**Hand-over note after the visit to an electronics assembler**

They want a wheeled humanoid robot with two arms and fingered hands that carries stacking crates between benches and racks. The aisles, benches and hoist were laid out for people and will stay. We would build 50 a year.

**The crate** is theirs: 550 x 340 x 204 mm, with a rib all round, 164 mm above its floor. Filled, it weighs up to 5 kg. The contents lie unevenly, so one end may carry 3 kg. It must stay level.

**The route**
- Crates are taken from open benches 700 mm high. They go onto shelves 950 mm high, 100 mm behind the front edge. The racks are closed down to the floor.
- Aisles are 900 mm wide. The robot must pass with a crate at 0.8 m/s and take a 1:12 ramp.
- Between floors it rides empty in a hoist 750 mm square and 1,450 mm high, which takes 120 kg.

**Power and surroundings**
- The site has 48 V chargers. They expect four hours between charges.
- Dry halls, 10 to 35 °C.
- People work beside it. It needs an emergency stop to ISO 13850, and a crate must not fall when power is cut. Gaps that close must keep 25 mm for fingers (ISO 13854).

**Money:** parts for no more than €45,000 a robot, and no more than €20,000 for tooling in all.

**Who makes it:** we are a robot builder with our own assembly hall and electronics bench. The usual trade suppliers are within reach: foundries, moulders, sheet metal and welding shops, turning and milling shops, printing bureaus, formers, coaters, board makers and drive dealers.

---

## What the crate asks of the body

I size each arm for 3 kg. The crate's middle lies 85 mm beyond the hand flange, so a straight arm holds it 270 + 252 + 20 + 62 + 85 = 689 mm from the shoulder. That is 3 × 9.81 × 0.689 = 20 N m. The arm's own weight adds about 16 (estimate).

With the elbows at a right angle, the crate's floor hangs about 389 mm below the shoulders. Bench and shelf therefore need shoulders at 1,089 and 1,339 mm. The aerials end 320 mm above the shoulders, so the hoist allows 1,130.

In this posture the crate's rear edge is 33 mm behind the base's front edge. At a closed rack it must move forward by 133 mm.

## Height and forward reach from one column

| Choice | Taken | Alternative | Why it loses |
|---|---|---|---|
| Column | two folding parallelogram stages | telescopic mast | One 250 mm stage covers the heights, but the arms must make all 133 mm of forward travel |
| Lift drive | ball screw in each link | reducer on the pivot | The lower stage needs 113 N m, nearly three of my largest arm joints |
| Wheels | four steered and driven | two driven, two castors | The loaded robot has 65 mm each side in the aisle and must correct sideways without turning |
| Arm | seven axes | six | The crate fixes both hands; a seventh axis still lets the elbows move in |
| Covers and small plastic pieces | sintered nylon | moulded | 33 shapes at an assumed €5,000 a mould make €165,000 |

The links are 290 mm long and lean 15 to 82° from upright. The shoulders travel from 985 to 1,464 mm, and the guide links keep the torso upright. The stages lean independently. At the 950 mm shelf, 15° below and 55° above move the torso 290 × (sin 55° − sin 15°) = 162 mm forward, and the waist still clears the closed rack.

## Holding the column up

Each lift motor turns a 3 mm pitch ball screw: 1.25 × 2π / 0.003 × 0.9 = 2,350 N. When folded, the lever is 70 mm and gives 165 N m. At 15° of lean it is 42 mm and gives 99 N m, where the load asks only 29. Each 10 mm trunnion dowel takes 1,175 N, or 15 MPa in shear. Main pivots run in 6804 ball bearings.

## Torque, axis by axis

| Axis | Needed, N m | Rated / peak |
|---|---|---|
| Lower lift, about 40 kg above it (estimate) | 40 × 9.81 × 0.29 × sin 82° = 113 | 150 / 250 |
| Upper lift | less, as it carries less | 150 / 200 |
| Waist yaw, on the ramp | about 6 | 40 / 60 |
| Shoulder pitch and roll | 36 | 40 / 60 |
| Upper arm twist, elbow | 17 | 20 / 30 |
| Forearm twist, crate level, wrist yawed 35°, rib 20 mm inside the palm's middle | 3 × 9.81 × (0.147 × sin 35° + 0.02 × cos 35°) = 3.0, and about 0.2 for the hand (estimate) | 5 / 10 |
| Forearm twist, hand tilted and wrist bent right over | about 5.2 (estimate) | 5 / 10 |
| Wrist pitch | 5.5 | 7.2 / 11 |
| Wrist yaw | 4.7 | 5 / 10 |
| Neck tilt | about 1.4 | 3 / 5 |
| Each wheel, 1:12 | 102 × 9.81 × 0.083 × 0.065 / 4 = 1.4 | 5 / 14 |

The larger arm motor gives 0.42 × 160 = 67 N m before losses, the smaller 0.25 × 120 = 30. Both drive flat strain wave units with crossed roller bearings. The forearm servo's bearing sees about 12 N m of bending against its 20. Steering torque on the real floor must be measured.

## Hands that do not hang the load on fingers

The rib rests on two ledges of each palm and on the index finger's flank. The thumb lies over it and the finger pads press the wall. Each finger actuator is pinned at both ends, so it takes no side load; 140 N on a 7 mm lever gives 1 N m. A crossed link curls the outer phalanx without a second motor.

## Materials and processes at 50 a year

| Pieces | Material | Process, and what it asks |
|---|---|---|
| Floor, webs, decks | S235, 8 and 10 mm | laser and weld; tabs locate the plates, and the weight is useful low down |
| Column and arm frames | 6061-T6 | milled, mostly from two sides; light above the wheels |
| Flat stays, torso plates | 6061-T6 | laser, holes drilled in a jig |
| Motor housings of the rotary joints | 6061-T6 | turned; stator bore and bearing seat in one chucking |
| Pivot stubs, rotor shafts | 42CrMo4 | turned, journals ground |
| Covers, palms, phalanges | PA12 | sintered; no draft, screw pillars built in |
| Base cover | ABS, 3.2 mm | vacuum formed over one tool; about 3° of draft |
| Finger links | stainless 304 | laser, eyes reamed |

Bought: motors, reducers, brakes, ball screws, wheel units, seven 44 mm hollow servos, finger actuators, camera, scanners, computers, and a 48 V, 30 Ah battery.

## Cables through the joints

One trunk climbs inside the column past the pivot axes and through the waist joint. Each large arm joint has a 10 mm cable tube, so no loop hangs there to catch on a rack. Where the trunk twists, it lies loose along 175 mm; 90° each way is about 510° a metre.

## When the power is cut

Two relays in series open the drive supply without any computer. Spring brakes then hold wheels, column, waist, arms and wrists; the neck's tilt has none. A lift load of 1,610 N turns its screw with 1,610 × 0.003 / 2π = 0.8 N m, against a 1.5 N m brake. The finger screws lock themselves. The wheel brakes hold 4 × 2.5 / 0.065 = 154 N, and the ramp asks 83.

## Building and reaching inside

Joint modules are built on the bench. The chassis comes first, with wheels, boards and battery. The column is built lying down and screwed on, then torso, trunk, head, column covers and base cover. Arms follow, and the chest shells close last. The covers are screwed, so they come off for service.

## Check against the brief

The third stop button, the back stop's new plug and the soft cover between the guide links, which I ask for below, are not in the model yet, and hold up its release.

| Target | Verdict |
|---|---|
| 3 kg at one end | Met: a level crate keeps the wrist's yaw axis upright, so forearm twist takes about 3.2 N m of its rated 5. It is about 0.2 N m over its rating only with the hand tilted and the wrist bent right over, which would tip the crate |
| Crate stays level | To be tested |
| 700 and 950 mm | Met: crate floor from 596 to 1,075 mm, with the lean kept to at least 15° |
| 100 mm into the rack | Met: about 130 mm |
| 900 mm aisle | Met when driving straight: about 770 mm over the elbows. **Missed** when turning to a rack: with a crate it is 635 + 340 − 33 = 942 mm long. The column must lean back and the elbows move in first; how far is to be worked out from corner to corner, and the turn tested |
| 0.8 m/s | Met: 880°/s on a 65 mm radius is 1.0 m/s |
| 1:12 ramp | Torque met; tipping to be tested |
| Hoist size | Met: at most 662 x 635 mm, and about 1,400 high with the arms hanging and the fingers curled |
| 120 kg | Met on a 97 kg budget; adding up the pieces suggests 108, so weigh the first |
| Four hours | To be tested: 1,440 Wh allows a mean of 360 W |
| 48 V charging | Met for up to 8 A; whether the chargers' plugs fit is to be checked |
| Stop, load held | **Missed** from the front, where no stop button is within reach; the rest is to be tested |
| 10 to 35 °C | To be tested |
| 25 mm gaps | **Missed** between the two guide links, which close to 17 mm in front of the knee cover when folded, and at an elbow pushed shut by hand while the release button is held. The controller's limits keep 26 mm behind the guide links at 15° of lean, and 28 mm at the elbow bent to 95° |
| Parts and tooling cost | Not costed: suppliers' prices must be added up against €45,000 and €20,000 before release; served by tool-free covers, one forming tool, flat laser parts and repeated joints |

People are always near, so the controller limits the lean to at least 15° and the elbow to 95°. Behind the guide links that leaves 68 × cos 15° + 91 × sin 15° − 50 − 13 = 26 mm; at 5° it would be 13. The flats inside the elbow then stand 180 − 95 − 22.5 − 26 = 36.5° apart, which is 2 × 44.5 × sin 18.25° = 28 mm where they meet its barrel; at 100° it would be 24, and at 130° about 1. Both gaps must be measured on the first robot. While the release button is held, the controller can't stop an elbow that someone pushes shut, so a label beside the button must say to push it open only. A third gap is still too small: where the two guide links leave the knee cover, 82° of lean leaves 220 − 2 × 91 + 2 × 18 / tan 82° − 26 / sin 82° = 17 mm between them, and beyond 67° it is under 25. At 67° the aerials would stand at 1,451 mm, too high for the hoist, so the column must fold further, and a soft cover must keep fingers out from between these links. Its shape is to be worked out. The motion shown with the model still rises to 12° of lean, and has yet to be brought within the limit. The shelf is still reached, with the crate about 130 mm in.

Other trade-offs:
- With loaded arms out and the stages unequal, the robot may tip at about 1.2 m/s² (estimate). On the ramp it must travel with both stages leaning alike. The controller enforces that, and on the level allows only a creep while they lean unequally; its speed is to be tested with an emergency stop.
- Both stop buttons face the rear; someone in front depends on the radio stop. A third must go on the chest, above a carried crate, in series with them. Its seat in the chest shell, and the way of its lead past the cables in the torso, are to be worked out.
- The neck and back-stop plugs on the torso's hub board are alike and told apart only by labels. A swap could leave the button dead, so its plug must have another number of poles. The hub board's layout is to be worked out again for that socket.
- The hand board's converter may overheat if all six actuators stayed at peak current. The board therefore cuts the current of any stalled finger actuator, whose screw keeps the grip, but not of the thumb's swing servo, which has none.

design.py (build123d, millimetres) builds the pieces and their assembly, and ends with product, the parts list, where each made piece names the folder of its shop programs. Part 1 of 5:

FILE: design.py
"""Wheeled humanoid with a folding column, two seven-axis arms and six-axis hands, carrying a crate."""

import math
from bisect import bisect
from collections import defaultdict, namedtuple
from contextlib import contextmanager
from functools import cache, partial
from itertools import accumulate

from build123d import *


# ---------------------------------------------------------------- Axes and links
FOOT_Y, FOOT_Z = 20, 328  # lowest pivot of the column
LINK = 290  # main and guide links, pivot to pivot
KNEE = 220  # between the knee's two main pivots
GUIDE_Y, GUIDE_Z = -68, 91  # a guide's pivot, from its main pivot
WAIST_Y, WAIST_TOP = -20, 56  # yaw flange, from the column's top pivot
TORSO = 300  # yaw flange to shoulder line
PITCH_X, SHOULDER_X = 134, 245  # pitch flange and roll axis, from the middle
ROLL_Y = 42  # roll flange, from the arm's axis
TWIST_Z, UPPER_ARM = 160, 270  # twist flange and elbow, from the shoulder
ELBOW_X = 38  # elbow flange, from the arm's axis
CUFF_Z, FOREARM = 88, 252  # forearm twist flange and wrist pitch axis, from the elbow
WRIST, HAND_Z = 20, 62  # pitch axis to yaw axis, yaw axis to hand flange
PALM, PROXIMAL, DISTAL = 100, 38, 42
PAN_Y, PAN_Z = 18, 30  # neck pan flange, from the middle of the shoulder line
TILT_Y, TILT_Z = -27, 48  # neck tilt axis, from the pan flange
WHEEL_D, WHEEL_W = 130, 66
WHEELS = {"front left": (232, -188), "front right": (-232, -188), "rear left": (205, 240), "rear right": (-205, 240)}

# ---------------------------------------------------------------- Pose and ranges, in degrees from upright and hanging
# With 3 kg in each outstretched hand it stands 15 degrees of slope while both stages lean alike, 8.5 with the column fully forward and 7 fully back: it tips at 1.2 m/s2 or more.
# The drives ramp at 1 m/s2. The wheel brakes slip at 2.5 N m, so the two wheels that it would tip over brake it with 0.7 m/s2 at most, also without power.
LEAN, LEAN_RANGE = 37, (5, 82)
PITCH, PITCH_RANGE = 1, (-50, 170)
ROLL, ROLL_RANGE = 16, (-10, 140)
TWIST, TWIST_RANGE = -2, (-90, 90)
BEND, BEND_RANGE = 88, (0, 130)
WRIST_PITCH_RANGE = (-60, 60)
WRIST_YAW, WRIST_YAW_RANGE = 9, (-35, 35)
CURL, CURL_RANGE = 2, (0, 90)
THUMB_CURL, THUMB_RANGE, SWING_RANGE = 42.7, (0, 60), (0, 90)
PAN_RANGE, TILT_RANGE = (-80, 80), (-25, 45)

# ---------------------------------------------------------------- Skins: rows of (z, x0, x1, y0, y1, fullness)
WALL, BLEND = 2.5, 8
HEAD_ROWS = [(54, -26, 26, -76, -46, 2.2), (60, -48, 48, -88, -20, 2.3), (73, -70, 70, -97, 22, 2.4), (92, -91, 91, -103, 78, 2.5), (116, -106, 106, -107, 114, 2.5), (146, -113, 113, -108, 129, 2.5),
             (176, -109, 109, -104, 127, 2.5), (202, -95, 95, -92, 113, 2.4), (222, -72, 72, -70, 88, 2.3), (234, -44, 44, -41, 56, 2.2), (239, -12, 12, -7, 19, 2)]
VISOR_EDGE = [(-140, 177), (-36, 177), (-44, 100), (-58, 40), (-140, 40)]  # seen from the side
EYE_X, EYE_Z, EYE_D, LENS_D = 60, 136, 46, 24
CREASE, CREASE_DEPTH = [(-1, 100), (14, 116), (14, 205), (-1, 230)], 1.2  # the hollow band behind the head's seam, seen from the side
BROW_SEAM = 0.8  # width and depth of the seam from the visor to the ears
EAR_X, EAR_Y, EAR_Z, EAR_D = 111, 24, 146, 38
AERIAL_D, AERIAL_UP, AERIAL_DOWN, AERIAL_RAKE = 16, 96, 32, 5
CHEST_ROWS = [(-298, -80, 80, -72, 72, 3), (-270, -98, 98, -86, 82, 3.2), (-200, -121, 121, -100, 92, 3.5), (-120, -139, 139, -111, 98, 3.8), (-55, -147, 147, -113, 100, 4), (0, -147, 147, -104, 98, 4),
              (30, -146, 146, -90, 90, 4), (49, -139, 139, -72, 77, 4), (58, -122, 122, -50, 58, 3.6)]
COLLAR = [(0, 0), (60, 0), (76, 7), (94, 30), (94, 70), (0, 70)]  # dish round the neck
NAPE = [(0, 46), (64, 46), (82, 64), (0, 64)]  # room for the neck to pan
COLLAR_AT, COLLAR_TILT = (0, -22, 38), 9
CHEST_HOLES, CHEST_HOLE_PITCH, CHEST_HOLE_Z = 8, 35, -46
SHOULDER_R, SHOULDER_GAP, SHOULDER_CAP = 54, 41, 71  # barrel radius, its half width, and the crown of the caps
YOKE_PLAN = [(-95, -54), (-72, -63), (-8, -63), (-8, 63), (-72, 63), (-95, 54)]
YOKE_H, YOKE_WINDOW = 80, [(-76, -14, 8), (-76, 14, 8)]  # an oval window above and below the hub
ARM_SEAM, CUFF_SEAM = 165, 96
UPPER_ARM_ROWS = [(-ARM_SEAM + 0.5, -48, 48, -48, 48, 2), (-115, -50, 52, -51, 51, 2.2), (-60, -52, 55, -54, 54, 2.6), (SHOULDER_R, -54, 54, -54, 54, 5)]
ELBOW_R, ELBOW_GAP, ELBOW_CAP = 46, 37, 63
ELBOW_RELIEF = {1: 22.5, -1: -26}  # the flats above and below the elbow, in degrees
ELBOW_ROWS = [(-ELBOW_R, -48, 48, -46, 46, 5), (50, -48, 48, -46, 46, 2.6), (UPPER_ARM - ARM_SEAM - 0.5, -48, 48, -48, 48, 2)]
CUFF_ROWS = [(-CUFF_SEAM + 0.5, -45, 45, -45, 45, 2), (-72, -54, 54, -45, 45, 2.6), (-45, -57, 57, -43, 43, 3.2), (-12, -57, 57, -38, 38, 3.4)]
FOREARM_ROWS = [(-FOREARM - 27, -52, 52, -27, 27, 4.5), (-222, -52, 52, -35, 35, 4.5), (-195, -50, 50, -40, 40, 3.6), (-160, -45, 45, -43, 43, 2.5), (-CUFF_SEAM - 0.5, -45, 45, -45, 45, 2)]
BULGE_X, BULGE_R, BULGE_TOP = 70, 30, -140  # belt cover on the outer fork arm
FORK_X, FORK_T, CROTCH = 31, 6, -212
WRIST_X, WRIST_Y, WRIST_R = 29.5, 30.5, 35
PALM_ROWS = [(-PALM + 12.5, -14, 18, -43, 43, 5.5), (-58, -18, 21, -43, 43, 5), (-26, -20, 22, -39, 39, 4.5), (0, -21, 21, -34, 34, 4)]
PALM_LEDGES = [(-34, -16, -1), (-25, -87, -59)]  # heel and ball of the hand: how far each stands out, and its ends
LINK_X, LINK_GAP, BRACKET_X, KNEE_X = 85, 67, 65, 77  # half widths: link cover, its fork, the covers between, the knee's middle
LINK_SIDE = [(0, 0, 34), (0, 110, 50), (0, 230, 50), (0, LINK, 42)]  # circles (y, z, radius) that the side view wraps
KNEE_SIDE = [(0, 0, 44), (0, KNEE, 44), (-58, KNEE / 2 + 16, 28), (-58, KNEE / 2 - 16, 28)]
GUIDE_RIB_PITCH = 70
WAIST_SIDE = [(-98, -112, 14), (-68, -112, 14), (0, 0, 44), (30, 80, 14), (-98, 80, 14)]
WAIST_NOTCH = (14, 100, 0, 42)  # in the cover's sides, behind the link's end
COWL_PLANS, COWL_BACK = [(286, 85, -158), (450, 58, -88)], -32  # z, half width, front
SKIRT_Z, BASE_WALL, LUG_T = 76, 3.2, 3
BASE_PLANS = [(SKIRT_Z, 331, 304, -252, 317), (350, 317, 291, -234, 302)]  # z, half width in front and behind, front, rear; about 3 degrees of draft
BASE_BOW, BASE_CORNER, BASE_EDGE = 26, 64, 12
SADDLE_R, SADDLE_Z, SADDLE_FALL = 2100, 301, 3
CRATE_L, CRATE_W, CRATE_H, CRATE_RIB, CRATE_Y = 550, 340, 204, 16, -415  # its middle lies over the balls of the hands

# ---------------------------------------------------------------- Drives
Motor = namedtuple("Motor", "d stack ends gap bore floor")  # stator, its stack and end windings, air gap circle, rotor bore, housing floor
Joint = namedtuple("Joint", "name motor d length nose out case_pcd out_pcd ratio rated peak")
SIZE_20 = Joint("20", Motor(50, 14, 4, 35, 26, 5.5), 72, 30, 54, 48, 63, 38, 160, 40, 60)
SIZE_17 = Joint("17", Motor(50, 8, 4, 35, 26, 5.5), 64, 25, 47, 41, 56, 32, 120, 20, 30)
LIFT_MOTOR = Motor(70, 18, 5, 51, 40, 4)
CASE_WALL, SPIGOT, SHIELD_T, BRAKE_FLANGE = 7, 1.5, 4, 2
JOURNAL, FLATS, SHAFT_BORE, TUBE_D, TUBE_BORE = 17, 15.6, 13, 12, 10
BEARINGS = {"6701": (12, 18, 4), "6803": (17, 26, 5), "6804": (20, 32, 7), "6902": (15, 28, 7), "6705": (25, 32, 4), "3003": (17, 35, 14)}
TIGHT, PROUD = 0.025, 0.01  # a seat bored H7 so much under size is N7; a journal ground so much over size is m5
SNUG, BOND = 0.006, 0.02  # a rotor's journals are ground so much over size, k5; the play of a seat that is bonded
HUB_END, RING_BORE, DISC_T = 15.9, 20, 2.6  # the brake hub's end, behind the motor housing; its step for the magnet ring; the code disc with its collar
SCREW_JOURNAL, SCREW_SHOULDER, SCREW_THREAD, SCREW_TIP = 10, -20.5, (4.5, 16), -141  # the ball screw's ground end, and places along it
PILOT_D, MOUNT_T = 20, 8  # pilot on a reducer's output; plate that takes its nose
BOARD_T, DRIVER_D, DRIVER_HOLE, DRIVER_PCD, DRIVER_Z = 1.6, 64, 14, 56, 21  # the driver stands DRIVER_Z behind the motor housing
POST_ANGLE, LEAD_ANGLE, BRAKE_LEAD = 0, 325, (18, 19)  # where the driver's posts, the motor's leads and the brake's lie
SERVO_D, SERVO_L, SERVO_NOSE, SERVO_OUT, SERVO_BORE, SERVO_PCD, SERVO_OUT_PCD, SERVO_MOUNT_T = 44, 45, 28, 25, 9, 37, 18, 6
TILT_L, TILT_W, HORN_D, HORN_T = 84, 42, 34, 3
LEVER, TRUNNION = (-35, -61), (-16, 185)  # (y, z): rod pin from the knee's pivot; trunnion in the link
BLOCK_T, LEAD, ROD_D, ROD_L, EYE_L, BARREL_D, BARREL_L = 26, 3, 20, 109.5, 21, 33, 143.5
ROD_EYE_D, EYE_BUSH, EYE_SHANK, COLLAR_T = 28, 17, 13, 5
STROKE_SENSOR, STROKE_ANGLE = (-154, -58), 225  # its ends along the barrel, and its side
ROTOR_RING, CODE_DISC, CODE_TRACK = 32, 26, 21.4
SERVO_TEETH, WRIST_TEETH, BELT_PITCH, BELT_BACK, BELT_SPAN = 20, 30, 5, 1.9, 75
IDLER_D, IDLER_Y, IDLER_Z, IDLER_THROW = 28, 7, 41, 1.5  # from the wrist's axis; in mid throw the belt's path is 300 long, and the eccentric gives or takes 2.5
REGISTER_D = 27.4  # collar that centres a pulley or cheek on a servo's output

# ---------------------------------------------------------------- Frames
FLOOR_Z, FLOOR_T, DECK_Z, DECK_T, WEB_X = 78, 10, 160, 8, 120
FLOOR_TOP, DECK_TOP = FLOOR_Z + FLOOR_T, DECK_Z + DECK_T
WEB_ENDS, TABS, TAB_L = (-243, 295), (-130, 20, 170), 40
FLOOR_WINDOWS = [(150, 275, -75, 120), (-275, -150, -75, 120), (-95, 95, -240, -175)]
WEB_WINDOWS = [(-95, -15), (55, 135)]
STEER_D, STEER_TOP, WHEEL_ROOM = 92, 240, 76
FOOT_PLAN, FOOT_T = (-104, 104, -72, 72), 12
BATTERY = (-106, 106, 76, 244, FLOOR_TOP + 1, 255)
PANEL_X, PANEL_Y, PANEL_TOP, PANEL_LIP, PANEL_T = 87, 303, 288, 282, 3
POST_X, POST_Y, POST_TAB = 78, 268, (272, 290)  # the posts behind the rear panel
WELL_X, WELL_FRONT, WELL_Z, LIP_T = LINK_X + 25, COWL_BACK - 2, 257, 2  # the folded link leaves a finger's 25 mm (ISO 13854) beside and under it
SCANNER_Y, SCANNER_D, SCANNER_Z = -122, 48, 54
STOP_RELAY = (176, 260, 134, 182, DECK_TOP, DECK_TOP + 26)
LIDAR_AT, STOP_AT, POWER_AT, CHARGE_AT, RELEASE_AT = (0, 150), (46, 236), (-10, 236), (-54, 236), (16, 203)  # (x, z) on the rear panel
RANGER_Z, RANGER, SHELF_T = 279, 26, 3
RANGERS = [(166, -247, 5, 30), (304, -203, 68, 30)]  # x, y, degrees outward, window in the cover
POWER_BOARD, POWER_BOARD_AT = (110, 190), (205, 20, DECK_TOP + 10)
HUB_BOARD, HUB_BOARD_Z = (120, 70), -120
DRIVER_SOCKETS = {"J1": (-21.8, 0), "J2": (-6.3, 17.5), "J3": (-2.6, -19.5)}  # their pegs and solder tails come through outside the magnet ring
POWER_SOCKETS = {"J1": (-38, 78), "J2": (-42, -58), "J3": (-30, -84), "J4": (30, -84), "J5": (-4, -84), "J6": (36, 84), "J7": (-44, 34), "J8": (-14, 86), "J9": (26, -54), "J10": (10, 86)}
HUB_SOCKETS = {"J1": (0, -27), "J2": (42, 29), "J3": (-42, 29), "J4": (30, -29), "J5": (22, 29), "J6": (-18, 29), "J7": (0, 8), "J8": (5, 29), "J9": (50, 10), "J10": (-50, 10)}
FINGER_SOCKETS = (-25, -4, 4, 25, -16.5)
TIE_MOUNT = (10, 3.5)
HAND_BOARD, HAND_BOARD_AT = (60, 22), (-1.7, 0, -23.5)
PLATE_X, PLATE_T, SIDE_X = 51, 10, 68  # inner faces of bracket plates and link plates
PIN_D, STUB_D, STUB_FLANGE, GUIDE_W, GUIDE_TOP_W, EYE_W = 15, 20, 2, 46, 64, 16
FRAME_Y, FRAME_T = 42, 6
SHOULDER_CHEEK_T, CHEEK_T, STAY_T, HUB_T = 12, 8, 4, 14
YOKE_X, SHOULDER_STAY, ELBOW_STAY = -85, -51, -45
STRAP_W, BRIDGE_X, BRIDGE_Z = 36, 31, (-72, -29)  # the upper arm's box: width at its foot, half width and ends of its side walls
CUFF_HUB_Y, CUFF_HUB_Z = 22, -72
FAN, FAN_T, FAN_BORE, FAN_HOLES, FANS = 60, 25, 57, 50, [(80, -28), (-80, -28)]  # exhaust fans, at (x, z) behind the shoulder motors
ARM_LEAD_D, TRUNK_D, CLAMP_FOOT, CLAMP_POST = 3, 7, 4, 30
ARM_CLAMP_X, TRUNK_CLAMP_Z = 26, -132  # where the torso holds the cables, on the axes of shoulder pitch and waist
BACK_STOP = (0, 96, -4)  # the stop button between the shoulder blades
HEAD_DECK, HEAD_SEAM = 121, 2
FINGERS = {"index": -31.5, "middle": -10.5, "ring": 10.5, "little": 31.5}
FINGER_W, FINGER_R, ROOT_W, CRANK, PUSH_X = 17, 7.5, 14.8, 4.5, 7
DRIVE_W, DRIVE_Z, DRIVE_L, TAIL_Z = 10, 17, 38, 50  # finger actuator: section, front end above the knuckle, length, tail pin above the knuckle
THUMB_AXIS, THUMB_KNUCKLE, THUMB_SPREAD, THUMB_SERVO_L = (-9, -22), (58, -70), 35, 32
THUMB_SHAFT, FINGER_ROD_D, TONGUE_W, FINGER_PLAY = (7, 5), 4, 8.8, 0.35  # the shaft: across, and across its flats


# ================================================================ Features
CUT, KEEP = Mode.SUBTRACT, Mode.INTERSECT
X, Y, Z = Vector(1, 0, 0), Vector(0, 1, 0), Vector(0, 0, 1)
FAR = 700


def sin(degrees):
    return math.sin(math.radians(degrees))


def cos(degrees):
    return math.cos(math.radians(degrees))


def ring(d, count, start=0):
    """Points on a bolt circle."""
    return [(d / 2 * cos(start + 360 * k / count), d / 2 * sin(start + 360 * k / count)) for k in range(count)]


def grid(x, y):
    return [(-x, -y), (x, -y), (x, y), (-x, y)]


def facing(at, z, x=None):
    """The place at a point whose z axis, and x axis if given, point those ways."""
    return Plane(origin=at, z_dir=z, x_dir=x).location


def wrap(circles):
    """The outline that a band makes round circles (u, v, radius), listed anticlockwise."""
    spans = []
    for (u, v, r), (p, q, s) in zip(circles, circles[1:] + circles[:1]):
        angle = math.atan2(q - v, p - u) - math.acos((r - s) / math.hypot(p - u, q - v))
        out = Vector(math.cos(angle), math.sin(angle))
        spans.append((Vector(u, v) + out * r, Vector(p, q) + out * s))
    edges = []
    for (a, b), (c, _) in zip(spans, spans[1:] + spans[:1]):
        edges += [Edge.make_line(a, b)] + ([Edge.make_tangent_arc(b, b - a, c)] if (c - b).length > 1e-6 else [])
    return Face(Wire(edges))


def outline(points, radius=0):
    face = Face(Wire.make_polygon(points))
    return face.fillet_2d(radius, face.vertices()) if radius else face


def rectangle(u0, u1, v0, v1, radius=0):
    return outline([(u0, v0), (u1, v0), (u1, v1), (u0, v1)], radius)


def prism(face, low, high, mode=Mode.ADD, plane=Plane.XY):
    """Extrudes a sketch from one height over its plane to another."""
    extrude(plane.offset(low) * face, amount=high - low, dir=plane.z_dir, mode=mode)


def block(x0, x1, y0, y1, z0, z1, mode=Mode.ADD, radius=0):
    prism(rectangle(x0, x1, y0, y1, radius), z0, z1, mode)


def rounds(d, low, high, mode=Mode.ADD, at=((0, 0),), plane=Plane.XY):
    """Cylinders square to a plane, at points of it."""
    add([Solid.make_cylinder(d / 2, high - low, Plane(plane.from_local_coords((u, v, low)), plane.x_dir, plane.z_dir)) for u, v in at], mode=mode)


def bore(d, low=-FAR, high=FAR, at=((0, 0),), plane=Plane.XY):
    rounds(d, low, high, CUT, at, plane)


def turned(profile, mode=Mode.ADD):
    """Revolves a half section of (radius, z) about z; a third number chamfers that corner."""
    points = []
    for before, here, after in zip(profile[-1:] + profile[:-1], profile, profile[1:] + profile[:1]):
        corner = Vector(here[:2])
        points += [corner + (Vector(side[:2]) - corner).normalized() * here[2] for side in (before, after)] if len(here) > 2 else [corner]
    revolve(Plane.XZ * outline(points), Axis.Z, mode=mode)


def across(face, y0, y1, mode=Mode.ADD):
    """Extrudes a sketch in (x, z) from y0 to y1."""
    prism(face, -y1, -y0, mode, Plane.XZ)


def sideways(face, x0, x1, mode=Mode.ADD):
    """Extrudes a sketch in (y, z) from x0 to x1."""
    prism(face, *sorted((x0, x1)), mode, Plane.YZ)


def seat(d, depth, place, lead=0.4):
    """A bore that opens at a place and runs along its z, with a lead-in chamfer."""
    add(place * Solid.revolve(Plane.XZ * outline([(0, 0), (d / 2 + lead, 0), (d / 2, lead), (d / 2, depth), (0, depth)]), 360, Axis.Z), mode=CUT)


# A row of screws: points on the face between the two pieces, the way they are driven, thread, length, and what lies under the head.
Screws = namedtuple("Screws", "points way d length grip kind", defaults=["ISO4762"])
THREADS = {2: (0.4, 2.4, 4.4), 2.2: (0.5, 2.6, 4.8), 2.9: (0.7, 3.3, 6.2), 3: (0.5, 3.4, 6.2), 4: (0.7, 4.5, 7.6), 5: (0.8, 5.5, 9.2), 6: (1, 6.6, 11), 8: (1.25, 9, 14)}  # thread less core, clearance, counterbore


def spots(place, points, z=0):
    return [(place * Pos(u, v, z)).position for u, v in points]


def axis_of(place):
    return place.z_axis.direction


def pegs(screws, d, low, high):
    return [Solid.make_cylinder(d / 2, high - low, Plane(Vector(p) + screws.way * low, z_dir=screws.way)) for p in screws.points]


def clear(*rows, sunk=120):
    """Clearance holes and counterbores."""
    for screws in rows:
        _, hole, head = THREADS[screws.d]
        add(pegs(screws, hole, -screws.grip, 0) + (pegs(screws, head, -screws.grip - sunk, -screws.grip) if sunk else []), mode=CUT)


def tap(*rows, through=0):
    """Tapped holes, or pilot holes for screws that form their own thread."""
    for screws in rows:
        pitch, reach = THREADS[screws.d][0], screws.length - screws.grip
        if screws.kind == "TAPPING":
            add(pegs(screws, screws.d - pitch, 0, reach + 1), mode=CUT)
        elif through:
            add(pegs(screws, screws.d, 0, through), mode=CUT)
        else:
            add(pegs(screws, screws.d, 0, reach + 2 * pitch) + pegs(screws, screws.d - pitch, 0, reach + 4 * pitch), mode=CUT)


def ream(dowels, through=0):
    """Blind holes that grip a row of dowels, or sliding ones through the plate that goes over them."""
    if through:
        for point in dowels.points:
            seat(dowels.d + 0.02, through, facing(point, -dowels.way))
    else:
        add(pegs(dowels, dowels.d - 0.02, 0, dowels.length - dowels.grip + 1), mode=CUT)


def pillars(*rows):
    """Pillars that lead from a cover's wall to what it is screwed to; those of self-tapping screws go on into the other half."""
    return [peg for screws in rows for peg in pegs(screws, THREADS[screws.d][2] + 3.6, -200, 200 * (screws.kind == "TAPPING"))]


def hollow(skin, *rows, wall=WALL, solid=()):
    """A cover: its skin less the room inside, with pillars and wells for its screws."""
    add(skin())
    add(skin(wall).cut(*pillars(*rows), *solid), mode=CUT)
    clear(*rows)
    tap(*[screws for screws in rows if screws.kind == "TAPPING"])


def half(whole, way, at=0):
    """What lies of a cover on one side of its seam."""
    with BuildPart() as cover:
        add(whole)
        split(bisect_by=Plane(way * at, z_dir=way))
    return cover.part


def section(z, x0, x1, y0, y1, n):
    """A closed curve across z; n: 2 an ellipse, 3 full, 6 nearly square."""
    edges, turns = [], [k * math.pi / 400 for k in range(401)]
    for side in (1, -1):
        rise = [math.sin(t) ** (2 / n) if 0 < k < 400 else 0 for k, t in enumerate(turns)]
        fine = [((x0 + x1) / 2 + (x1 - x0) / 2 * math.copysign(abs(math.cos(t)) ** (2 / n), math.cos(t)), (y0 + y1) / 2 + side * (y1 - y0) / 2 * r, z) for t, r in zip(turns, rise)]
        run = [0, *accumulate(map(math.dist, fine, fine[1:]))]
        spots = [(bisect(run, s := run[-1] * k / 12) - 1, s) for k in range(1, 12)]
        points = [Vector(fine[0]), *(Vector(fine[i]) + (Vector(fine[i + 1]) - Vector(fine[i])) * ((s - run[i]) / (run[i + 1] - run[i])) for i, s in spots), Vector(fine[-1])]
        edges.append(Edge.make_spline(points, [Y * (way * side * run[-1] / 12) for way in (1, -1)], parameters=list(range(13)), scale=False))
    return Wire(edges)


def barrel(row, depth, about):
    """Rows that close an end as a barrel about x or y."""
    z, x0, x1, y0, y1, n = row
    shares = (0.12, 0.2, 0.3, 0.4, 0.5, 0.6, 0.7, 0.8, 0.87, 0.93, 0.97, 0.99, 1)
    return [(z + depth * (1 - math.sqrt(1 - f * f)), *((x0, x1, y0 * f, y1 * f) if about == "x" else (x0 * f, x1 * f, y0, y1)), n) for f in shares]


def even(rows, count=18):
    """Rows at even steps, on curves that pass through the given ones and never overshoot them."""
    steps = [math.hypot(b[0] - a[0], max(abs(v - u) for u, v in zip(a[1:5], b[1:5]))) for a, b in zip(rows, rows[1:])]
    rates = [[(v - u) / h for u, v in zip(a, b)] for a, b, h in zip(rows, rows[1:], steps)]
    slopes = [rates[0], *([2 * p * q / (p + q) if p * q > 0 else 0 for p, q in zip(a, b)] for a, b in zip(rates, rates[1:])), rates[-1]]
    out = []
    for i in range(count):
        s, k = i * sum(steps) / (count - 1), 0
        while k < len(steps) - 1 and s > steps[k]:
            s, k = s - steps[k], k + 1
        t, h = s / steps[k], steps[k]
        out.append([(1 + 2 * t) * (1 - t) ** 2 * a + t * (1 - t) ** 2 * h * p + t * t * (3 - 2 * t) * b + t * t * (t - 1) * h * q for a, b, p, q in zip(rows[k], rows[k + 1], slopes[k], slopes[k + 1])])
    return out


def sculpt(rows, wall=0, low=None, high=None):
    """A smooth solid along z through rows, or with a wall the room inside it. An end is open (None), "shut", or a barrel (radius, axis)."""
    def slope(k, i):
        a, b = rows[max(k - 1, 0)], rows[min(k + 1, len(rows) - 1)]
        return min(abs((b[i] - a[i]) / (b[0] - a[0])), 3)

    laid = [(r[0], *(r[i] + wall * math.hypot(1, slope(k, i)) * (1 if i % 2 else -1) for i in range(1, 5)), r[5]) for k, r in enumerate(rows)]
    for way, end in ((1, low), (-1, high)):
        first, *rest = laid[::way]
        first = (first[0] + way * (wall if end else -bool(wall)), *first[1:])
        laid = ((barrel(first, way * (end[0] - wall), end[1]) if isinstance(end, tuple) else [first]) + rest)[::way]
    return Solid.make_loft([section(*r) for r in even(laid)])


# ================================================================ Skins: each gives the outer body, or with a wall the room inside
def caps(radius, gap, crown, wall, axis):
    """Two domed caps that flank a joint's barrel."""
    r, foot, top = radius - wall, gap + 1 - bool(wall), crown - wall
    with BuildPart() as cap:
        with BuildSketch(Plane.XZ):
            with BuildLine():
                Polyline((r * 0.3, top), (0, top), (0, foot), (r, foot), (r, gap + 3))
                Bezier((r, gap + 3), (r, top - 5), (r * 0.72, top), (r * 0.3, top))
            make_face()
        revolve(axis=Axis.Z)
    return [facing((0, 0, 0), axis * side, Z) * cap.part for side in (1, -1)]


@cache
def head_skin(wall=0):
    return sculpt(HEAD_ROWS, wall, "shut", "shut")


@cache
def chest_skin(wall=0):
    with BuildPart() as dish:
        turned([(r + wall * bool(r) / 2, z - wall) for r, z in COLLAR])
        fillet(dish.edges().filter_by(GeomType.CIRCLE).sort_by(Axis.Z)[:2], 20)
    with BuildPart() as nape:
        turned([(r + wall * bool(r) / 2, z - wall) for r, z in NAPE])
    with BuildPart() as chest:
        add(sculpt(CHEST_ROWS, wall, None, "shut"))
        add(Pos(COLLAR_AT) * Rot(COLLAR_TILT, 0, 90) * dish.part, mode=CUT)
        add(Pos(0, PAN_Y, 0) * Rot(0, 0, -90) * nape.part, mode=CUT)
    return chest.part


@cache
def shoulder_skin(wall=0):
    with BuildPart() as yoke:
        prism(outline([(x + wall * (x < -90), y - math.copysign(wall, y)) for x, y in YOKE_PLAN]), wall - YOKE_H / 2, YOKE_H / 2 - wall)
        fillet(yoke.edges(), 8 - wall)
        add(caps(SHOULDER_R, SHOULDER_GAP, SHOULDER_CAP, wall, Y))
        if not wall:
            fillet(yoke.edges().filter_by(GeomType.BSPLINE).filter_by(lambda e: e.center().X > -SHOULDER_R and abs(e.center().Y) > SHOULDER_GAP + 5), BLEND)
    return yoke.part


@cache
def upper_arm_skin(wall=0):
    return sculpt(UPPER_ARM_ROWS, wall, None, (SHOULDER_R, "y"))


def relief(wall, way):
    """Flattens the inside of the elbow beyond its barrel, so that the arm folds."""
    with BuildPart() as wedge:
        with Locations(Rot(ELBOW_RELIEF[way], 0, 0) * Pos(0, wall - 50, way * 75)):
            Box(200, 100, 150)
        rounds(2 * (ELBOW_R - wall) - 3, -FAR, FAR, CUT, plane=Plane.YZ)
    return wedge.part


@cache
def elbow_skin(wall=0):
    with BuildPart() as elbow:
        add(sculpt(ELBOW_ROWS, wall, (ELBOW_R, "x"), None))
        add(relief(wall, 1), mode=CUT)
    return elbow.part


@cache
def cuff_skin(wall=0):
    with BuildPart() as cuff:
        add(sculpt(CUFF_ROWS, wall, None, "shut"))
        add(relief(wall, -1), mode=CUT)
        add(caps(ELBOW_R, ELBOW_GAP, ELBOW_CAP, wall, X))
    return cuff.part


@cache
def forearm_skin(wall=0):
    with BuildPart() as bulge:
        prism(wrap([(0, -FOREARM, BULGE_R - wall), (0, BULGE_TOP - BULGE_R, BULGE_R - wall)]), 20, BULGE_X - wall, plane=Plane.YZ)
        fillet(bulge.faces().sort_by(Axis.X)[-1].edges(), 16 - wall)
    with BuildPart() as forearm:
        add(sculpt(FOREARM_ROWS, wall, (27, "x"), None))
        add(bulge.part)
        if not wall:
            fillet(forearm.edges().filter_by(GeomType.BSPLINE).filter_by(lambda e: e.center().X > FORK_X and abs(e.center().Y) > 5), BLEND)
    return forearm.part


@cache
def wrist_skin(wall=0):
    with BuildPart() as wrist:
        prism(wrap([(-3.5, -22, 26 - wall), (3.5, -22, 26 - wall), (WRIST_X - 14, 16, 14 - wall), (14 - WRIST_X, 16, 14 - wall)]), wall - WRIST_Y, WRIST_Y - wall, plane=Plane.XZ)
        prism(wrap([(0, -60, WRIST_R - wall), (0, 0, WRIST_R - wall)]), -FAR, FAR, KEEP, Plane.YZ)
    return wrist.part


@cache
def link_skin(wall=0):
    circles = [(y, z, r - wall) for y, z, r in LINK_SIDE]
    with BuildPart() as link:
        prism(wrap(circles + circles[-2:0:-1]), wall - LINK_X, LINK_X - wall, plane=Plane.YZ)
        fillet([e for f in link.faces().filter_by(Axis.X) for e in f.edges()], 12 - wall)
    return link.part


def bracket_skin(circles, half, wall, edge):
    with BuildPart() as bracket:
        prism(wrap([(y, z, r - wall) for y, z, r in circles]), wall - half, half - wall, plane=Plane.YZ)
        fillet([e for f in bracket.faces().filter_by(Axis.X) for e in f.edges()], edge - wall)
    return bracket.part


@cache
def knee_skin(wall=0):
    with BuildPart() as knee:
        add(bracket_skin(KNEE_SIDE, KNEE_X, wall, 18))
        for side in (1, -1):
            for z, way in ((0, -1), (KNEE, 1)):  # hollows in which the link's fork swings
                sweep = [(0, z, LINK_SIDE[0][2] + 2 + wall)] + [(-LINK_SIDE[1][1] * sin(a), z + way * LINK_SIDE[1][1] * cos(a), LINK_SIDE[1][2] + 2 + wall) for a in LEAN_RANGE[::way]]
                prism(wrap(sweep), *sorted((side * (BRACKET_X - wall), side * 100)), CUT, Plane.YZ)
    return knee.part


@cache
def waist_skin(wall=0):
    with BuildPart() as waist:
        add(bracket_skin(WAIST_SIDE, BRACKET_X, wall, 12))
        block(-FAR, FAR, -FAR, FAR, WAIST_TOP - 1 - wall, FAR, CUT)
    return waist.part


@cache
def cowl_skin(wall=0):
    with BuildPart() as cowl:
        loft([Pos(0, 0, z - wall) * rectangle(wall - x, x - wall, y + wall, 30, 20 - wall) for z, x, y in COWL_PLANS])
        fillet(cowl.faces().sort_by(Axis.Z)[-1].edges(), 10 - wall)
    return cowl.part


def saddle(wall):
    """All that lies above the base's dished top."""
    return Pos(0, 0, SADDLE_Z) * Rot(-SADDLE_FALL, 0, 0) * Solid.make_cylinder(SADDLE_R + wall, 2 * FAR, Plane((0, -FAR, SADDLE_R), Z, Y))


def base_plan(z, wall):
    (z0, *low), (z1, *high) = BASE_PLANS
    wide, narrow, front, rear = (a + (b - a) * (z - z0) / (z1 - z0) - math.copysign(wall, a) for a, b in zip(low, high))
    with BuildSketch() as plan:
        with BuildLine():
            Polyline((wide, front), (narrow, rear), (-narrow, rear), (-wide, front))
            ThreePointArc((-wide, front), (0, front - BASE_BOW), (wide, front))
        make_face()
        fillet(plan.vertices(), BASE_CORNER - wall)
    return Pos(0, 0, z) * plan.face()


@cache
def base_skin(wall=0, bottom=SKIRT_Z):
    with BuildPart() as base:
        loft([base_plan(bottom, wall), base_plan(BASE_PLANS[1][0], wall)], ruled=True)
        add(saddle(wall), mode=CUT)
        fillet(base.faces().sort_by(Axis.Z)[-1].edges(), BASE_EDGE - wall)
    return base.part


def make_crate():
    """Stacking crate; the origin lies in the middle, level with the underside of the rib that the fingers carry."""
    x, y, top = CRATE_L / 2, CRATE_W / 2, 40
    floor = top - CRATE_H
    with BuildPart() as crate:
        block(CRATE_RIB - x, x - CRATE_RIB, CRATE_RIB - y, y - CRATE_RIB, floor, top, radius=14)
        block(4 - x, x - 4, 4 - y, y - 4, top - 8, top, radius=20)
        for z in (0, floor + 38, floor + 14):
            block(-x, x, -y, y, z, z + 4, radius=24)
        with Locations(*[(side * u, end * (y - CRATE_RIB), (floor + 14 + top) / 2) for u in (x - 30, x - 58, x - 86, 90, 55) for side in (1, -1) for end in (1, -1)]):
            Box(3, 14, CRATE_H - 16)
        with Locations(*[(u, v, top / 2) for u, v in grid(x - CRATE_RIB, y - 34)]):
            Box(10, 3, top - 4)
        block(CRATE_RIB + 2.5 - x, x - CRATE_RIB - 2.5, CRATE_RIB + 2.5 - y, y - CRATE_RIB - 2.5, floor + 3, top, CUT, 12)
    return crate.part


# ================================================================ Joint modules: z runs from the output face to the driver board
def case_end(motor):
    return motor.floor + motor.stack + 2 * motor.ends + 2.5


def stack_z(motor):
    return motor.floor + 1 + motor.ends


def case_screws(size, place=Location()):
    """They pass through the mounting plate and the reducer into the motor housing."""
    return Screws(spots(place, ring(size.case_pcd, 6, 30), size.length), axis_of(place), 3, size.length, size.length - 5.5)


def output_screws(size, place=Location(), length=10):
    return Screws(spots(place, ring(size.out_pcd, 6)), axis_of(place), 4, length, length - 6.2)


def shield_screws(motor):
    return Screws(spots(Location(), ring(motor.d + 6, 3, POST_ANGLE), case_end(motor)), -Z, 3, 10, SHIELD_T + BRAKE_FLANGE)


DRIVER_SCREWS = Screws(spots(Location(), ring(DRIVER_PCD, 3, POST_ANGLE)), -Z, 3, 5, BOARD_T)
BLOCK_SCREWS = Screws(spots(Location(), ring(LIFT_MOTOR.d + 6, 6, 30)), Z, 3, 30, BLOCK_T - 2)


def joint_seat(size, place):
    """Bore and screw holes for a reducer's nose."""
    seat(size.nose + 0.04, MOUNT_T, place * Pos(0, 0, MOUNT_T + 1) * Rot(180, 0, 0))
    clear(case_screws(size, place), sunk=4.5)


def output_seat(size, place, length=10):
    """Pilot bore, cable way, dowel hole and screw holes for a reducer's output."""
    seat(PILOT_D + 0.04, 2.5, place * Rot(180, 0, 0))
    bore(DRIVER_HOLE, -60, 0, plane=Plane(place))
    bore(3.1, -3.5, 0, ring(size.out_pcd, 1, 90), Plane(place))
    clear(output_screws(size, place, length))


def two_flats(d, flats):
    with BuildSketch() as shape:
        Circle(d / 2)
        Rectangle(flats, d + 1, mode=KEEP)
    return shape.face()


def lead_notch(motor):
    """The way of the phase leads through the shield."""
    prism(Rot(0, 0, LEAD_ANGLE) * rectangle(motor.d / 2 - 6.5, FAR, -5, 5, 2.5), -FAR, FAR, CUT)


def make_reducer_case(size):
    """Circular spline and outer race of the crossed roller bearing, with its lip seal."""
    r, body = size.out / 2 + 0.3, MOUNT_T + 1
    with BuildPart() as case:
        turned([(r, 1), (size.nose / 2, 1, 0.5), (size.nose / 2, body), (size.d / 2, body, 0.5), (size.d / 2, size.length, 0.5), (r + 0.7, size.length), (r + 0.7, size.length - 2), (r - 2.1, size.length - 2),
                (r - 2.1, size.length - 9), (r, size.length - 9), (r, 12), (r + 2, 10), (r, 8)])
        bore(3.4, at=ring(size.case_pcd, 6, 30))
    return case.part


def make_reducer_output(size):
    """Inner race with the flexspline's cup."""
    r = size.out / 2
    with BuildPart() as output:
        turned([(TUBE_D / 2, -2), (PILOT_D / 2, -2, 0.4), (PILOT_D / 2, 0), (r, 0, 0.4), (r, 8.1), (r + 1.9, 10), (r, 11.9), (r, 13), (r - 2, 13), (r - 2, size.length - 2.2),
                (r - 2.6, size.length - 2.2), (r - 2.6, 13.5), (TUBE_D / 2, 13.5)])
        bore(4, 0, 8, ring(size.out_pcd, 6))
        rounds(3, -2.5, 0, at=ring(size.out_pcd, 1, 90))
    return output.part


def make_wave_generator(size):
    r, z = size.out / 2 - 2.8, size.length
    with BuildPart() as generator:
        turned([(0, z - 9), (r, z - 9), (r, z - 2.5), (r - 1.2, z - 2.5), (r - 1.2, z - 4), (r - 4, z - 4), (r - 4, z - 2), (0, z - 2)])
        prism(two_flats(JOURNAL + 0.04, FLATS + 0.06), 0, FAR, CUT)
    return generator.part


def make_motor_housing(motor, size=None):
    """Of a rotary joint, or without a size of a lift actuator, where the spigot clamps the thrust bearing."""
    r, inner, end = motor.d / 2 + CASE_WALL, motor.d / 2 + 0.03, case_end(motor)
    race = (BEARINGS["6803"][1] + BOND) / 2
    spigot = (size.out + 2 if size else BEARINGS["3003"][1]) / 2 - 0.02
    flange = [(size.d / 2, 0, 0.5), (size.d / 2, 11, 0.5), (r, 11)] if size and size.d > 2 * r else [(r, 0, 0.5)]
    middle = [(race, motor.floor, 0.4), (race, 0.5), (11.5, 0.5), (11.5, -SPIGOT)] if size else [(15, motor.floor), (15, -SPIGOT)]
    with BuildPart() as housing:
        turned([(spigot, -SPIGOT, 0.3), (spigot, 0), *flange, (r, end, 0.5), (inner, end, 0.3), (inner, stack_z(motor)), (inner - 1.03, stack_z(motor)), (inner - 1.03, motor.floor), *middle])
        tap(case_screws(size, Pos(0, 0, -size.length)) if size else BLOCK_SCREWS, shield_screws(motor))
    return housing.part


def make_stator(motor):
    """Stack, potted end windings, and the moulded outlet of the phase leads."""
    r, g, z = motor.d / 2, motor.gap / 2, stack_z(motor)
    top = z + motor.stack
    with BuildPart() as stator:
        turned([(g, z), (g + 1.3, z), (g + 1.3, z - motor.ends, 1), (r - 1.8, z - motor.ends, 1), (r - 1.8, z), (r, z), (r, top), (r - 1.8, top), (r - 1.8, top + motor.ends, 1), (g + 1.3, top + motor.ends, 1), (g + 1.3, top), (g, top)])
        end = case_end(motor)
        across_leads = Plane(Rot(0, 0, LEAD_ANGLE) * Plane.XZ.location)
        prism(outline([(r - 5, top + 1), (r - 2.5, top + 1), (r - 2.5, end + 0.5), (r + 5, end + 0.5), (r + 5, end + 4), (r - 5, end + 4)]), -3.5, 3.5, plane=across_leads)
    return stator.part


def make_rotor(motor):
    with BuildPart() as rotor:
        rounds(motor.gap - 1.2, stack_z(motor) - 2, stack_z(motor) + motor.stack + 2)
        bore(motor.bore)
    return rotor.part


def shaft_flats(motor):
    """Where a rotor shaft has two flats: under the wave generator, and under brake hub and encoder ring."""
    rear = (case_end(motor) + SHIELD_T, case_end(motor) + HUB_END + (9 if motor is LIFT_MOTOR else -BEARINGS["6701"][2] - 0.5))
    return [rear] if motor is LIFT_MOTOR else [(-9, -2), rear]


def shaft_profile(motor):
    j, z, end = (JOURNAL + SNUG) / 2, stack_z(motor) - 2, case_end(motor)
    tail = shaft_flats(motor)[-1][1]
    if motor is LIFT_MOTOR:  # reamed H7 for the ball screw's journal, and tapped M8 x 1 beyond it
        r, (start, stop) = SCREW_JOURNAL / 2, SCREW_THREAD
        front = [(0, tail), (0, stop + 6), (3.5, stop + 6), (3.5, stop + 2.5), (4, stop + 2.5), (4, start + 2.3), (r - 0.1, start + 2), (r - 0.1, start + 1), (r, start + 1),
                 (r, -15.4, 0.4), (j, -15.4, 0.4), (j, -SPIGOT), (j + 2, -SPIGOT)]
    else:
        front = [(SHAFT_BORE / 2, tail), (SHAFT_BORE / 2, -9), (j, -9, 0.4), (j, motor.floor), (j + 2, motor.floor)]
    return [*front, (j + 2, z - 1.5), (motor.bore / 2 + 1.5, z - 1.5), (motor.bore / 2 + 1.5, z), (motor.bore / 2 - 0.02, z), (motor.bore / 2 - 0.02, end - 4, 0.4), (j + 1.4, end - 4), (j + 1.4, end - 3), (j, end - 3), (j, tail, 0.4)]


def make_rotor_shaft(motor):
    with BuildPart() as shaft:
        turned(shaft_profile(motor))
        for low, high in shaft_flats(motor):
            block(FLATS / 2, JOURNAL, -JOURNAL, JOURNAL, low, high, CUT)
            block(-JOURNAL, -FLATS / 2, -JOURNAL, JOURNAL, low, high, CUT)
    return shaft.part


def shield_profile(motor):
    r = motor.d / 2
    return [(13.01, -3, 0.4), (16, -3, 0.4), (16, -1), (r, -1, 0.3), (r, 0), (r + CASE_WALL, 0, 0.3), (r + CASE_WALL, SHIELD_T, 0.3), (11, SHIELD_T), (11, 2.8), (13.01, 2.8)]


def make_end_shield(motor):
    with BuildPart() as shield:
        turned(shield_profile(motor))
        bore(3.4, at=ring(motor.d + 6, 3, POST_ANGLE))
        lead_notch(motor)
    return shield.part


def make_wave_washer():
    """Drawn at its fitted height; 2 mm when free."""
    return make_sleeve(21.4, 25.6, 0.8)


def make_brake(motor):
    """Flange, armature and coil. The larger brake carries the driver's posts on its back."""
    coil, high = (32, 11) if motor is LIFT_MOTOR else (23, 10)
    with BuildPart() as brake:
        turned([(11, 0), (motor.d / 2 + CASE_WALL, 0), (motor.d / 2 + CASE_WALL, BRAKE_FLANGE), (coil, BRAKE_FLANGE), (coil, high, 0.5), (11, high), (11, 4.2), (coil * 0.78, 4.2), (coil * 0.78, 2), (11, 2)])
        bore(3.4, at=ring(motor.d + 6, 3, POST_ANGLE))
        prism(Rot(0, 0, LEAD_ANGLE) * rectangle(coil + 0.5, FAR, -6, 6), 0, FAR, CUT)
        rounds(7, *((5, 14) if motor is LIFT_MOTOR else (0, 5)), at=[BRAKE_LEAD])
        if motor is LIFT_MOTOR:
            bore(3, 0, high, ring(DRIVER_PCD, 3, POST_ANGLE))
    return brake.part


def make_brake_disc(motor):
    """Its hub carries the rotor's magnet ring, and in a rotary joint the bearing of the cable tube."""
    (_, race, width), end = BEARINGS["6701"], HUB_END - SHIELD_T + 9 * (motor is LIFT_MOTOR)
    with BuildPart() as disc:
        rounds(49 if motor is LIFT_MOTOR else 35, 2.2, 4)
        rounds(21, 0, end - 1.5)
        rounds(RING_BORE - BOND, 0, end)
        prism(two_flats(JOURNAL + 0.03, FLATS + 0.06), 0, FAR, CUT)
        if motor is not LIFT_MOTOR:
            seat(race + BOND, width, facing((0, 0, end), -Z), 0.3)
    return disc.part


def make_rotor_ring():
    """The joint's only encoder magnet. Its cup keeps the brake's dust from the output's optical disc."""
    with BuildPart() as magnet:
        turned([(RING_BORE / 2, 0), (ROTOR_RING / 2, 0), (ROTOR_RING / 2, 4.6), (CODE_DISC / 2 + 0.5, 4.6), (CODE_DISC / 2 + 0.5, 1.5), (RING_BORE / 2, 1.5)])
    return magnet.part


def make_code_disc():
    """Its collar stands on the inner ring of the tube's bearing, which sets the reading gap and holds it within 0.05 of the axis."""
    with BuildPart() as disc:
        rounds(TUBE_D + 1.6, 0, DISC_T)
        rounds(CODE_DISC, DISC_T - 2, DISC_T)
        bore(TUBE_D)
    return disc.part


def make_sleeve(inside, outside, length):
    with BuildPart() as sleeve:
        rounds(outside, 0, length)
        bore(inside)
    return sleeve.part


def tube_length(size):
    return 2 + size.length + case_end(size.motor) + HUB_END + DISC_T


def make_cable_tube(size):
    """Lines the spinning shaft, and brings the output's angle to the driver. It is bonded into the output up to its collar, and its far end runs in a ball bearing."""
    r, inner, length = (TUBE_D - BOND) / 2, TUBE_BORE / 2, tube_length(size)
    with BuildPart() as tube:
        turned([(inner, -1, 0.5), (r + 0.8, -1), (r + 0.8, 0), (r, 0), (r, length, 0.3), (inner, length)])
    return tube.part


def make_driver_board(elbow=False):
    """On the elbow's board J1 is a JST PH, which has no peg."""
    with BuildPart() as board:
        rounds(DRIVER_D, 0, BOARD_T)
        bore(DRIVER_HOLE)
        bore(3.2, at=ring(DRIVER_PCD, 3, POST_ANGLE))
        bore(15, at=ring(DRIVER_D, 1, LEAD_ANGLE))
        bore(3, at=[at for ref, at in DRIVER_SOCKETS.items() if not (elbow and ref == "J1")])  # Micro-Fit pegs
    return board.part


# ---------------------------------------------------------------- Lift actuator: z = 0 on the motor housing, the rod points to -z
def rod_pin(lean):
    """The knee's rod pin as (y, z) of a main link."""
    y, z = LEVER
    return y * cos(lean) + z * sin(lean), z * cos(lean) - y * sin(lean)


def actuator_length(lean):
    return math.dist(rod_pin(lean), TRUNNION)


def make_trunnion_block():
    with BuildPart() as trunnion:
        with BuildSketch(Plane.XY.offset(-BLOCK_T)) as plan:
            Circle(LIFT_MOTOR.d / 2 + CASE_WALL + 1)
            Rectangle(2 * SIDE_X - 1, 24)
            fillet(plan.vertices().filter_by(lambda v: abs(v.X) < 50), 8)
        extrude(amount=BLOCK_T)
        seat(BEARINGS["3003"][1] - TIGHT, BEARINGS["3003"][2] + SPIGOT, Rot(180, 0, 0))
        seat(BARREL_D, 8, Pos(0, 0, -BLOCK_T))
        bore(29)
        clear(BLOCK_SCREWS)
        for side in (1, -1):
            seat(12, 14, facing((side * (SIDE_X - 0.5), 0, -BLOCK_T / 2), -X * side))
    return trunnion.part


def make_barrel():
    with BuildPart() as tube:
        turned([(13, 0), (BARREL_D / 2 + 0.02, 0, 0.5), (BARREL_D / 2 + 0.02, -8), (17, -8), (17, -BARREL_L, 1), (13, -BARREL_L, 0.4)])
    return tube.part


def make_ball_screw():
    """A ground journal centres it in the rotor shaft, and its shoulder squares it. A 5 mm key in its tip draws the M8 x 1 end to 12 N m, against the shaft's flats."""
    r, (start, stop) = (SCREW_JOURNAL - BOND) / 2, SCREW_THREAD
    with BuildPart() as screw:
        turned([(0, SCREW_TIP), (6, SCREW_TIP, 1), (6, SCREW_SHOULDER), (r, SCREW_SHOULDER), (r, start, 0.5), (4, start), (4, stop, 0.6), (0, stop)])
        prism(outline(ring(5 / cos(30), 6)), SCREW_TIP, SCREW_TIP + 6, CUT)
    return screw.part


def make_thrust_collar():
    """Stands on the ball screw's shoulder; the rotor shaft clamps the thrust bearing's inner ring against it."""
    with BuildPart() as collar:
        turned([(SCREW_JOURNAL / 2, 0), (10.5, 0, 0.4), (10.5, COLLAR_T, 0.4), (SCREW_JOURNAL / 2, COLLAR_T)])
    return collar.part


def make_ball_nut():
    """z = 0 is the face that the rod screws up to."""
    with BuildPart() as nut:
        turned([(6.1, -9), (10, -9, 0.6), (10, 0), (12, 0), (12, 26, 0.5), (6.1, 26)])
    return nut.part

def make_push_rod():
    """M20 x 1 for the ball nut, M10 for the eye."""
    r = ROD_D / 2 - 0.02
    with BuildPart() as rod:
        turned([(10, 0), (12.5, 0, 0.5), (12.5, -16), (r, -16), (r, -ROD_L, 1), (5, -ROD_L), (5, 13.5 - ROD_L), (6.5, 14 - ROD_L), (6.5, -13.5), (9.5, -13.5), (9.5, -11), (10, -11)])
    return rod.part


def make_eye_blank():
    """M10 for the push rod, with a relief at the shoulder."""
    r, tip = ROD_EYE_D / 2, EYE_L + EYE_SHANK
    with BuildPart() as blank:
        turned([(0, -r), (r, -r, 5), (r, r - 5), (r - 5, r), (r - 5, EYE_L), (3.9, EYE_L), (3.9, EYE_L + 3), (5, EYE_L + 3), (5, tip, 1), (0, tip)])
    return blank.part


def make_rod_eye():
    with BuildPart() as eye:
        add(make_eye_blank())
        block(-EYE_W / 2, EYE_W / 2, -FAR, FAR, -FAR, FAR, KEEP)
        seat(EYE_BUSH, EYE_W, facing((EYE_W / 2, 0, 0), -X))
    return eye.part


def make_stroke_sensor():
    """Lies along the barrel, and reads the rod's magnet through its wall."""
    with BuildPart() as sensor:
        block(15, 21.5, -4, 4, *STROKE_SENSOR, radius=1)
        bore(BARREL_D + 1)
    return sensor.part


# ---------------------------------------------------------------- Bought servos: z runs from the output face to the sockets
def servo_screws(place):
    return Screws(spots(place, ring(SERVO_PCD, 4, 45), SERVO_MOUNT_T + 1), axis_of(place), 3, 8, 2.8)


def horn_screws(place, length):
    return Screws(spots(place, ring(SERVO_OUT_PCD, 4, 45)), axis_of(place), 3, length, length - 5.2)


def servo_seat(place):
    seat(SERVO_NOSE + 0.04, SERVO_MOUNT_T, place * Pos(0, 0, SERVO_MOUNT_T + 1) * Rot(180, 0, 0))
    clear(servo_screws(place))


def make_servo_case():
    face = SERVO_MOUNT_T + 1
    with BuildPart() as case:
        turned([(SERVO_OUT / 2 + 0.2, 3), (SERVO_NOSE / 2, 3, 0.4), (SERVO_NOSE / 2, face), (SERVO_D / 2, face, 0.5), (SERVO_D / 2, SERVO_L + 8, 0.5), (6, SERVO_L + 8), (6, 16.2), (SERVO_OUT / 2 + 0.2, 16.2)])
        block(-11, FAR, -FAR, FAR, SERVO_L, FAR, CUT)  # one socket looks at the bore, the other outward
        block(-FAR, -20, -FAR, FAR, SERVO_L, FAR, CUT)
        rounds(11, SERVO_L, SERVO_L + 8, at=[(-2, 15.5)])  # the brake's solenoid
        bore(3, face, face + 7, ring(SERVO_PCD, 4, 45))
    return case.part


def make_servo_output():
    with BuildPart() as output:
        turned([(SERVO_BORE / 2, 0, 0.5), (SERVO_OUT / 2, 0, 0.4), (SERVO_OUT / 2, 16), (5.8, 16), (5.8, SERVO_L - 2), (SERVO_BORE / 2, SERVO_L - 2, 0.5)])
        bore(3, 0, 7, ring(SERVO_OUT_PCD, 4, 45))
    return output.part


# ---------------------------------------------------------------- Standard parts
def make_screw(kind, d, length):
    head, high = {"ISO4762": ({2: 3.8, 3: 5.5, 4: 7, 5: 8.5, 6: 10, 8: 13}.get(d), d), "ISO7380": (1.9 * d, 0.55 * d), "TAPPING": (1.9 * d, 0.83 * d)}[kind]
    with BuildPart() as screw:
        turned([(0, -length), (d / 2, -length), (d / 2, 0), (head / 2, 0), (head / 2, high, high * (0.1 if kind == "ISO4762" else 0.55)), (0, high)])
        prism(outline(ring(0.8 * d, 6)), high * 0.45, high, CUT)
    return screw.part


def make_standoff(d, length, stud):
    with BuildPart() as standoff:
        prism(outline(ring({3: 5.5, 5: 8}[d] / cos(30), 6, 30)), 0, length)
        rounds(d, -stud, 0)
        bore(d, max(length - 2.5 * d, 1.5), length)
    return standoff.part


def make_nut(d, flats, high):
    with BuildPart() as nut:
        prism(outline(ring(flats / cos(30), 6)), 0, high)
        bore(d)
    return nut.part


def make_tie_mount():
    side, high = TIE_MOUNT
    with BuildPart() as mount:
        block(-side / 2, side / 2, -side / 2, side / 2, 0, 1, radius=1)
        block(-3.2, 3.2, -2, 2, 0, high)
        block(-1.7, 1.7, -2, 2, 1, high - 1, CUT)
    return mount.part


def make_cable_clamp(d):
    """The origin lies on the seat, under the cable, which runs along x."""
    with BuildPart() as clamp:
        block(-4, 4, -2, d / 2 + 9.5, 0, CLAMP_FOOT)
        rounds(d + 2.4, -4, 4, at=[(0, CLAMP_FOOT + d / 2)], plane=Plane.YZ)
        bore(d, at=[(0, CLAMP_FOOT + d / 2)], plane=Plane.YZ)
        clear(clamp_screw(d, Location()), sunk=0)
    return clamp.part


def clamp_screw(d, place):
    return Screws(spots(place, [(0, d / 2 + 5.5)]), -axis_of(place), 3, 10, CLAMP_FOOT)


def make_pin(d, length):
    with BuildPart() as pin:
        turned([(0, 0), (d / 2, 0, min(d / 10, 0.8)), (d / 2, length, min(d / 10, 0.8)), (0, length)])
    return pin.part


def make_bearing_ring(name, outer):
    """The row of balls is drawn as a ridge on the inner ring."""
    inside, outside, width = BEARINGS[name]
    face, race = (outside if outer else inside) / 2, 0.34 * inside + 0.16 * outside + 0.05 * outer
    with BuildPart() as bearing:
        turned([(face, 0), (race, 0), (race, width / 2 - 1), (race + 1, width / 2), (race, width / 2 + 1), (race, width), (face, width)])
    return bearing.part


# ================================================================ Base
def skirt_x(y):
    """Inside of the cover's side wall at the floor plate."""
    _, wide, narrow, front, rear = BASE_PLANS[0]
    return wide + (narrow - wide) * (y - front) / (rear - front) - BASE_WALL - 0.6


def ranger_place(side, x, y, angle):
    """On a range sensor's front face; it looks along -y."""
    return Pos(side * x, y, RANGER_Z) * Rot(0, 0, side * angle)


def panel_place(at):
    """On the rear panel's outside, z pointing out."""
    return facing((at[0], PANEL_Y, at[1]), Y, X)


SKIRT_TAPER = math.degrees(math.atan2(skirt_x(0) - skirt_x(100), 100))
LUG_PLACES = [Pos(side * skirt_x(y), y, FLOOR_TOP) * Rot(0, 0, 90 - side * (90 - SKIRT_TAPER)) for side in (1, -1) for y in (-55, 95)]
RANGER_PLACES = [ranger_place(side, *ranger[:3]) for side in (1, -1) for ranger in RANGERS]
SHELF_TOP = RANGER_Z - RANGER / 2
SHELF_POSTS = [(side * x, y) for side in (1, -1) for x, y in ((150, -212), (150, -172))]
LUG_SCREWS = [Screws([(place * Pos(-LUG_T, 0, -FLOOR_T / 2)).position], -place.x_axis.direction, 4, 10, LUG_T, "ISO7380") for place in LUG_PLACES]
STEER_SCREWS = Screws([(x + u, y + v, DECK_Z) for x, y in WHEELS.values() for u, v in grid(41, 41)], -Z, 8, 16, DECK_T)
FOOT_SCREWS = Screws([(x, y, FLOOR_TOP) for x in (-92, 92) for y in (-60, -20, 20, 60)], -Z, 8, 20, FOOT_T)
BATTERY_SCREWS = Screws([(x, y, DECK_TOP) for x in (-138, 138) for y in (134, 214)], -Z, 6, 12, 4)
PANEL_SCREWS = Screws([(x, PANEL_Y - PANEL_T, z) for x in (-POST_X, POST_X) for z in (110, STOP_AT[1])], -Y, 4, 10, PANEL_T, "ISO7380")
WELL_POSTS = [(-138, 58), (138, 58)]
WELL_SCREWS = [Screws([(x, y, SHELF_TOP - SHELF_T) for x, y in WELL_POSTS], -Z, 5, 12, 4), Screws([(x, POST_Y + 7, WELL_Z) for x in (-POST_X, POST_X)], -Z, 4, 10, WALL, "ISO7380")]
SCANNER_SCREWS = Screws([(x, SCANNER_Y + y, FLOOR_TOP) for x, y in grid(28, 28)], -Z, 4, 10, 3)
STOP_RELAY_SCREWS = Screws([(x, sum(STOP_RELAY[2:4]) / 2, DECK_TOP) for x in (STOP_RELAY[0] + 5, STOP_RELAY[1] - 5)], -Z, 4, 10, 3)
POWER_POSTS = spots(Pos(POWER_BOARD_AT), grid(POWER_BOARD[0] / 2 - 5, POWER_BOARD[1] / 2 - 5) + [(x * (POWER_BOARD[0] / 2 - 5), 0) for x in (1, -1)])
POWER_SCREWS = Screws(POWER_POSTS, -Z, 3, 6, BOARD_T)
SHELF_SCREWS = Screws([(x, y, SHELF_TOP - SHELF_T) for x, y in SHELF_POSTS], -Z, 5, 10, SHELF_T)
RANGER_SCREWS = Screws([p for place in RANGER_PLACES for p in spots(place, [(-8, 9), (8, 9)], -RANGER / 2)], Z, 3, 8, SHELF_T)
LIDAR_SCREWS = Screws(spots(panel_place(LIDAR_AT), ring(51, 4, 45)), Y, 3, 8, PANEL_T)
SLOT_X, SLOT_FRONT = PANEL_X + 1.5, -76
SADDLE_LINE = Plane(Pos(0, 0, SADDLE_Z) * Rot(-SADDLE_FALL, 0, 0))
WELL_RIM, LIP_X = SADDLE_LINE.offset(-0.6 - LIP_T), (LINK_X + 1.5, WELL_X + 12)


def make_base_cover():
    with BuildPart() as cover:
        add(base_skin())
        add(base_skin(BASE_WALL, SKIRT_Z - 5), mode=CUT)
        block(-SLOT_X, SLOT_X, 0, FAR, 0, FAR, CUT)  # the column folds into this slot
        block(-WELL_X, WELL_X, WELL_FRONT, PANEL_LIP, 0, FAR, CUT, 6)
        block(-BRACKET_X, BRACKET_X, SLOT_FRONT, 0, 0, FAR, CUT, 6)
        for place, (*_, window) in zip(RANGER_PLACES, 2 * RANGERS):
            bore(window, -10, 30, plane=Plane(place * Rot(90, 0, 0)))
        add([peg for row in LUG_SCREWS for peg in pegs(row, 8.5, -20, 0)], mode=CUT)  # the screw heads lie flush in the skirt
    return cover.part


def make_cover_lug():
    """Bonded inside the skirt; it stands on the floor plate, and is screwed to its edge from outside"""
    with BuildPart() as lug:
        across(outline([(-22, 0), (-LUG_T, 0), (-LUG_T, -FLOOR_T - 1), (0, -FLOOR_T - 1), (0, 0), (-1.5, 30), (-7, 30), (-22, 12)]), -20, 20)
        bore(THREADS[4][1], at=[(0, -FLOOR_T / 2)], plane=Plane.YZ)
    return lug.part
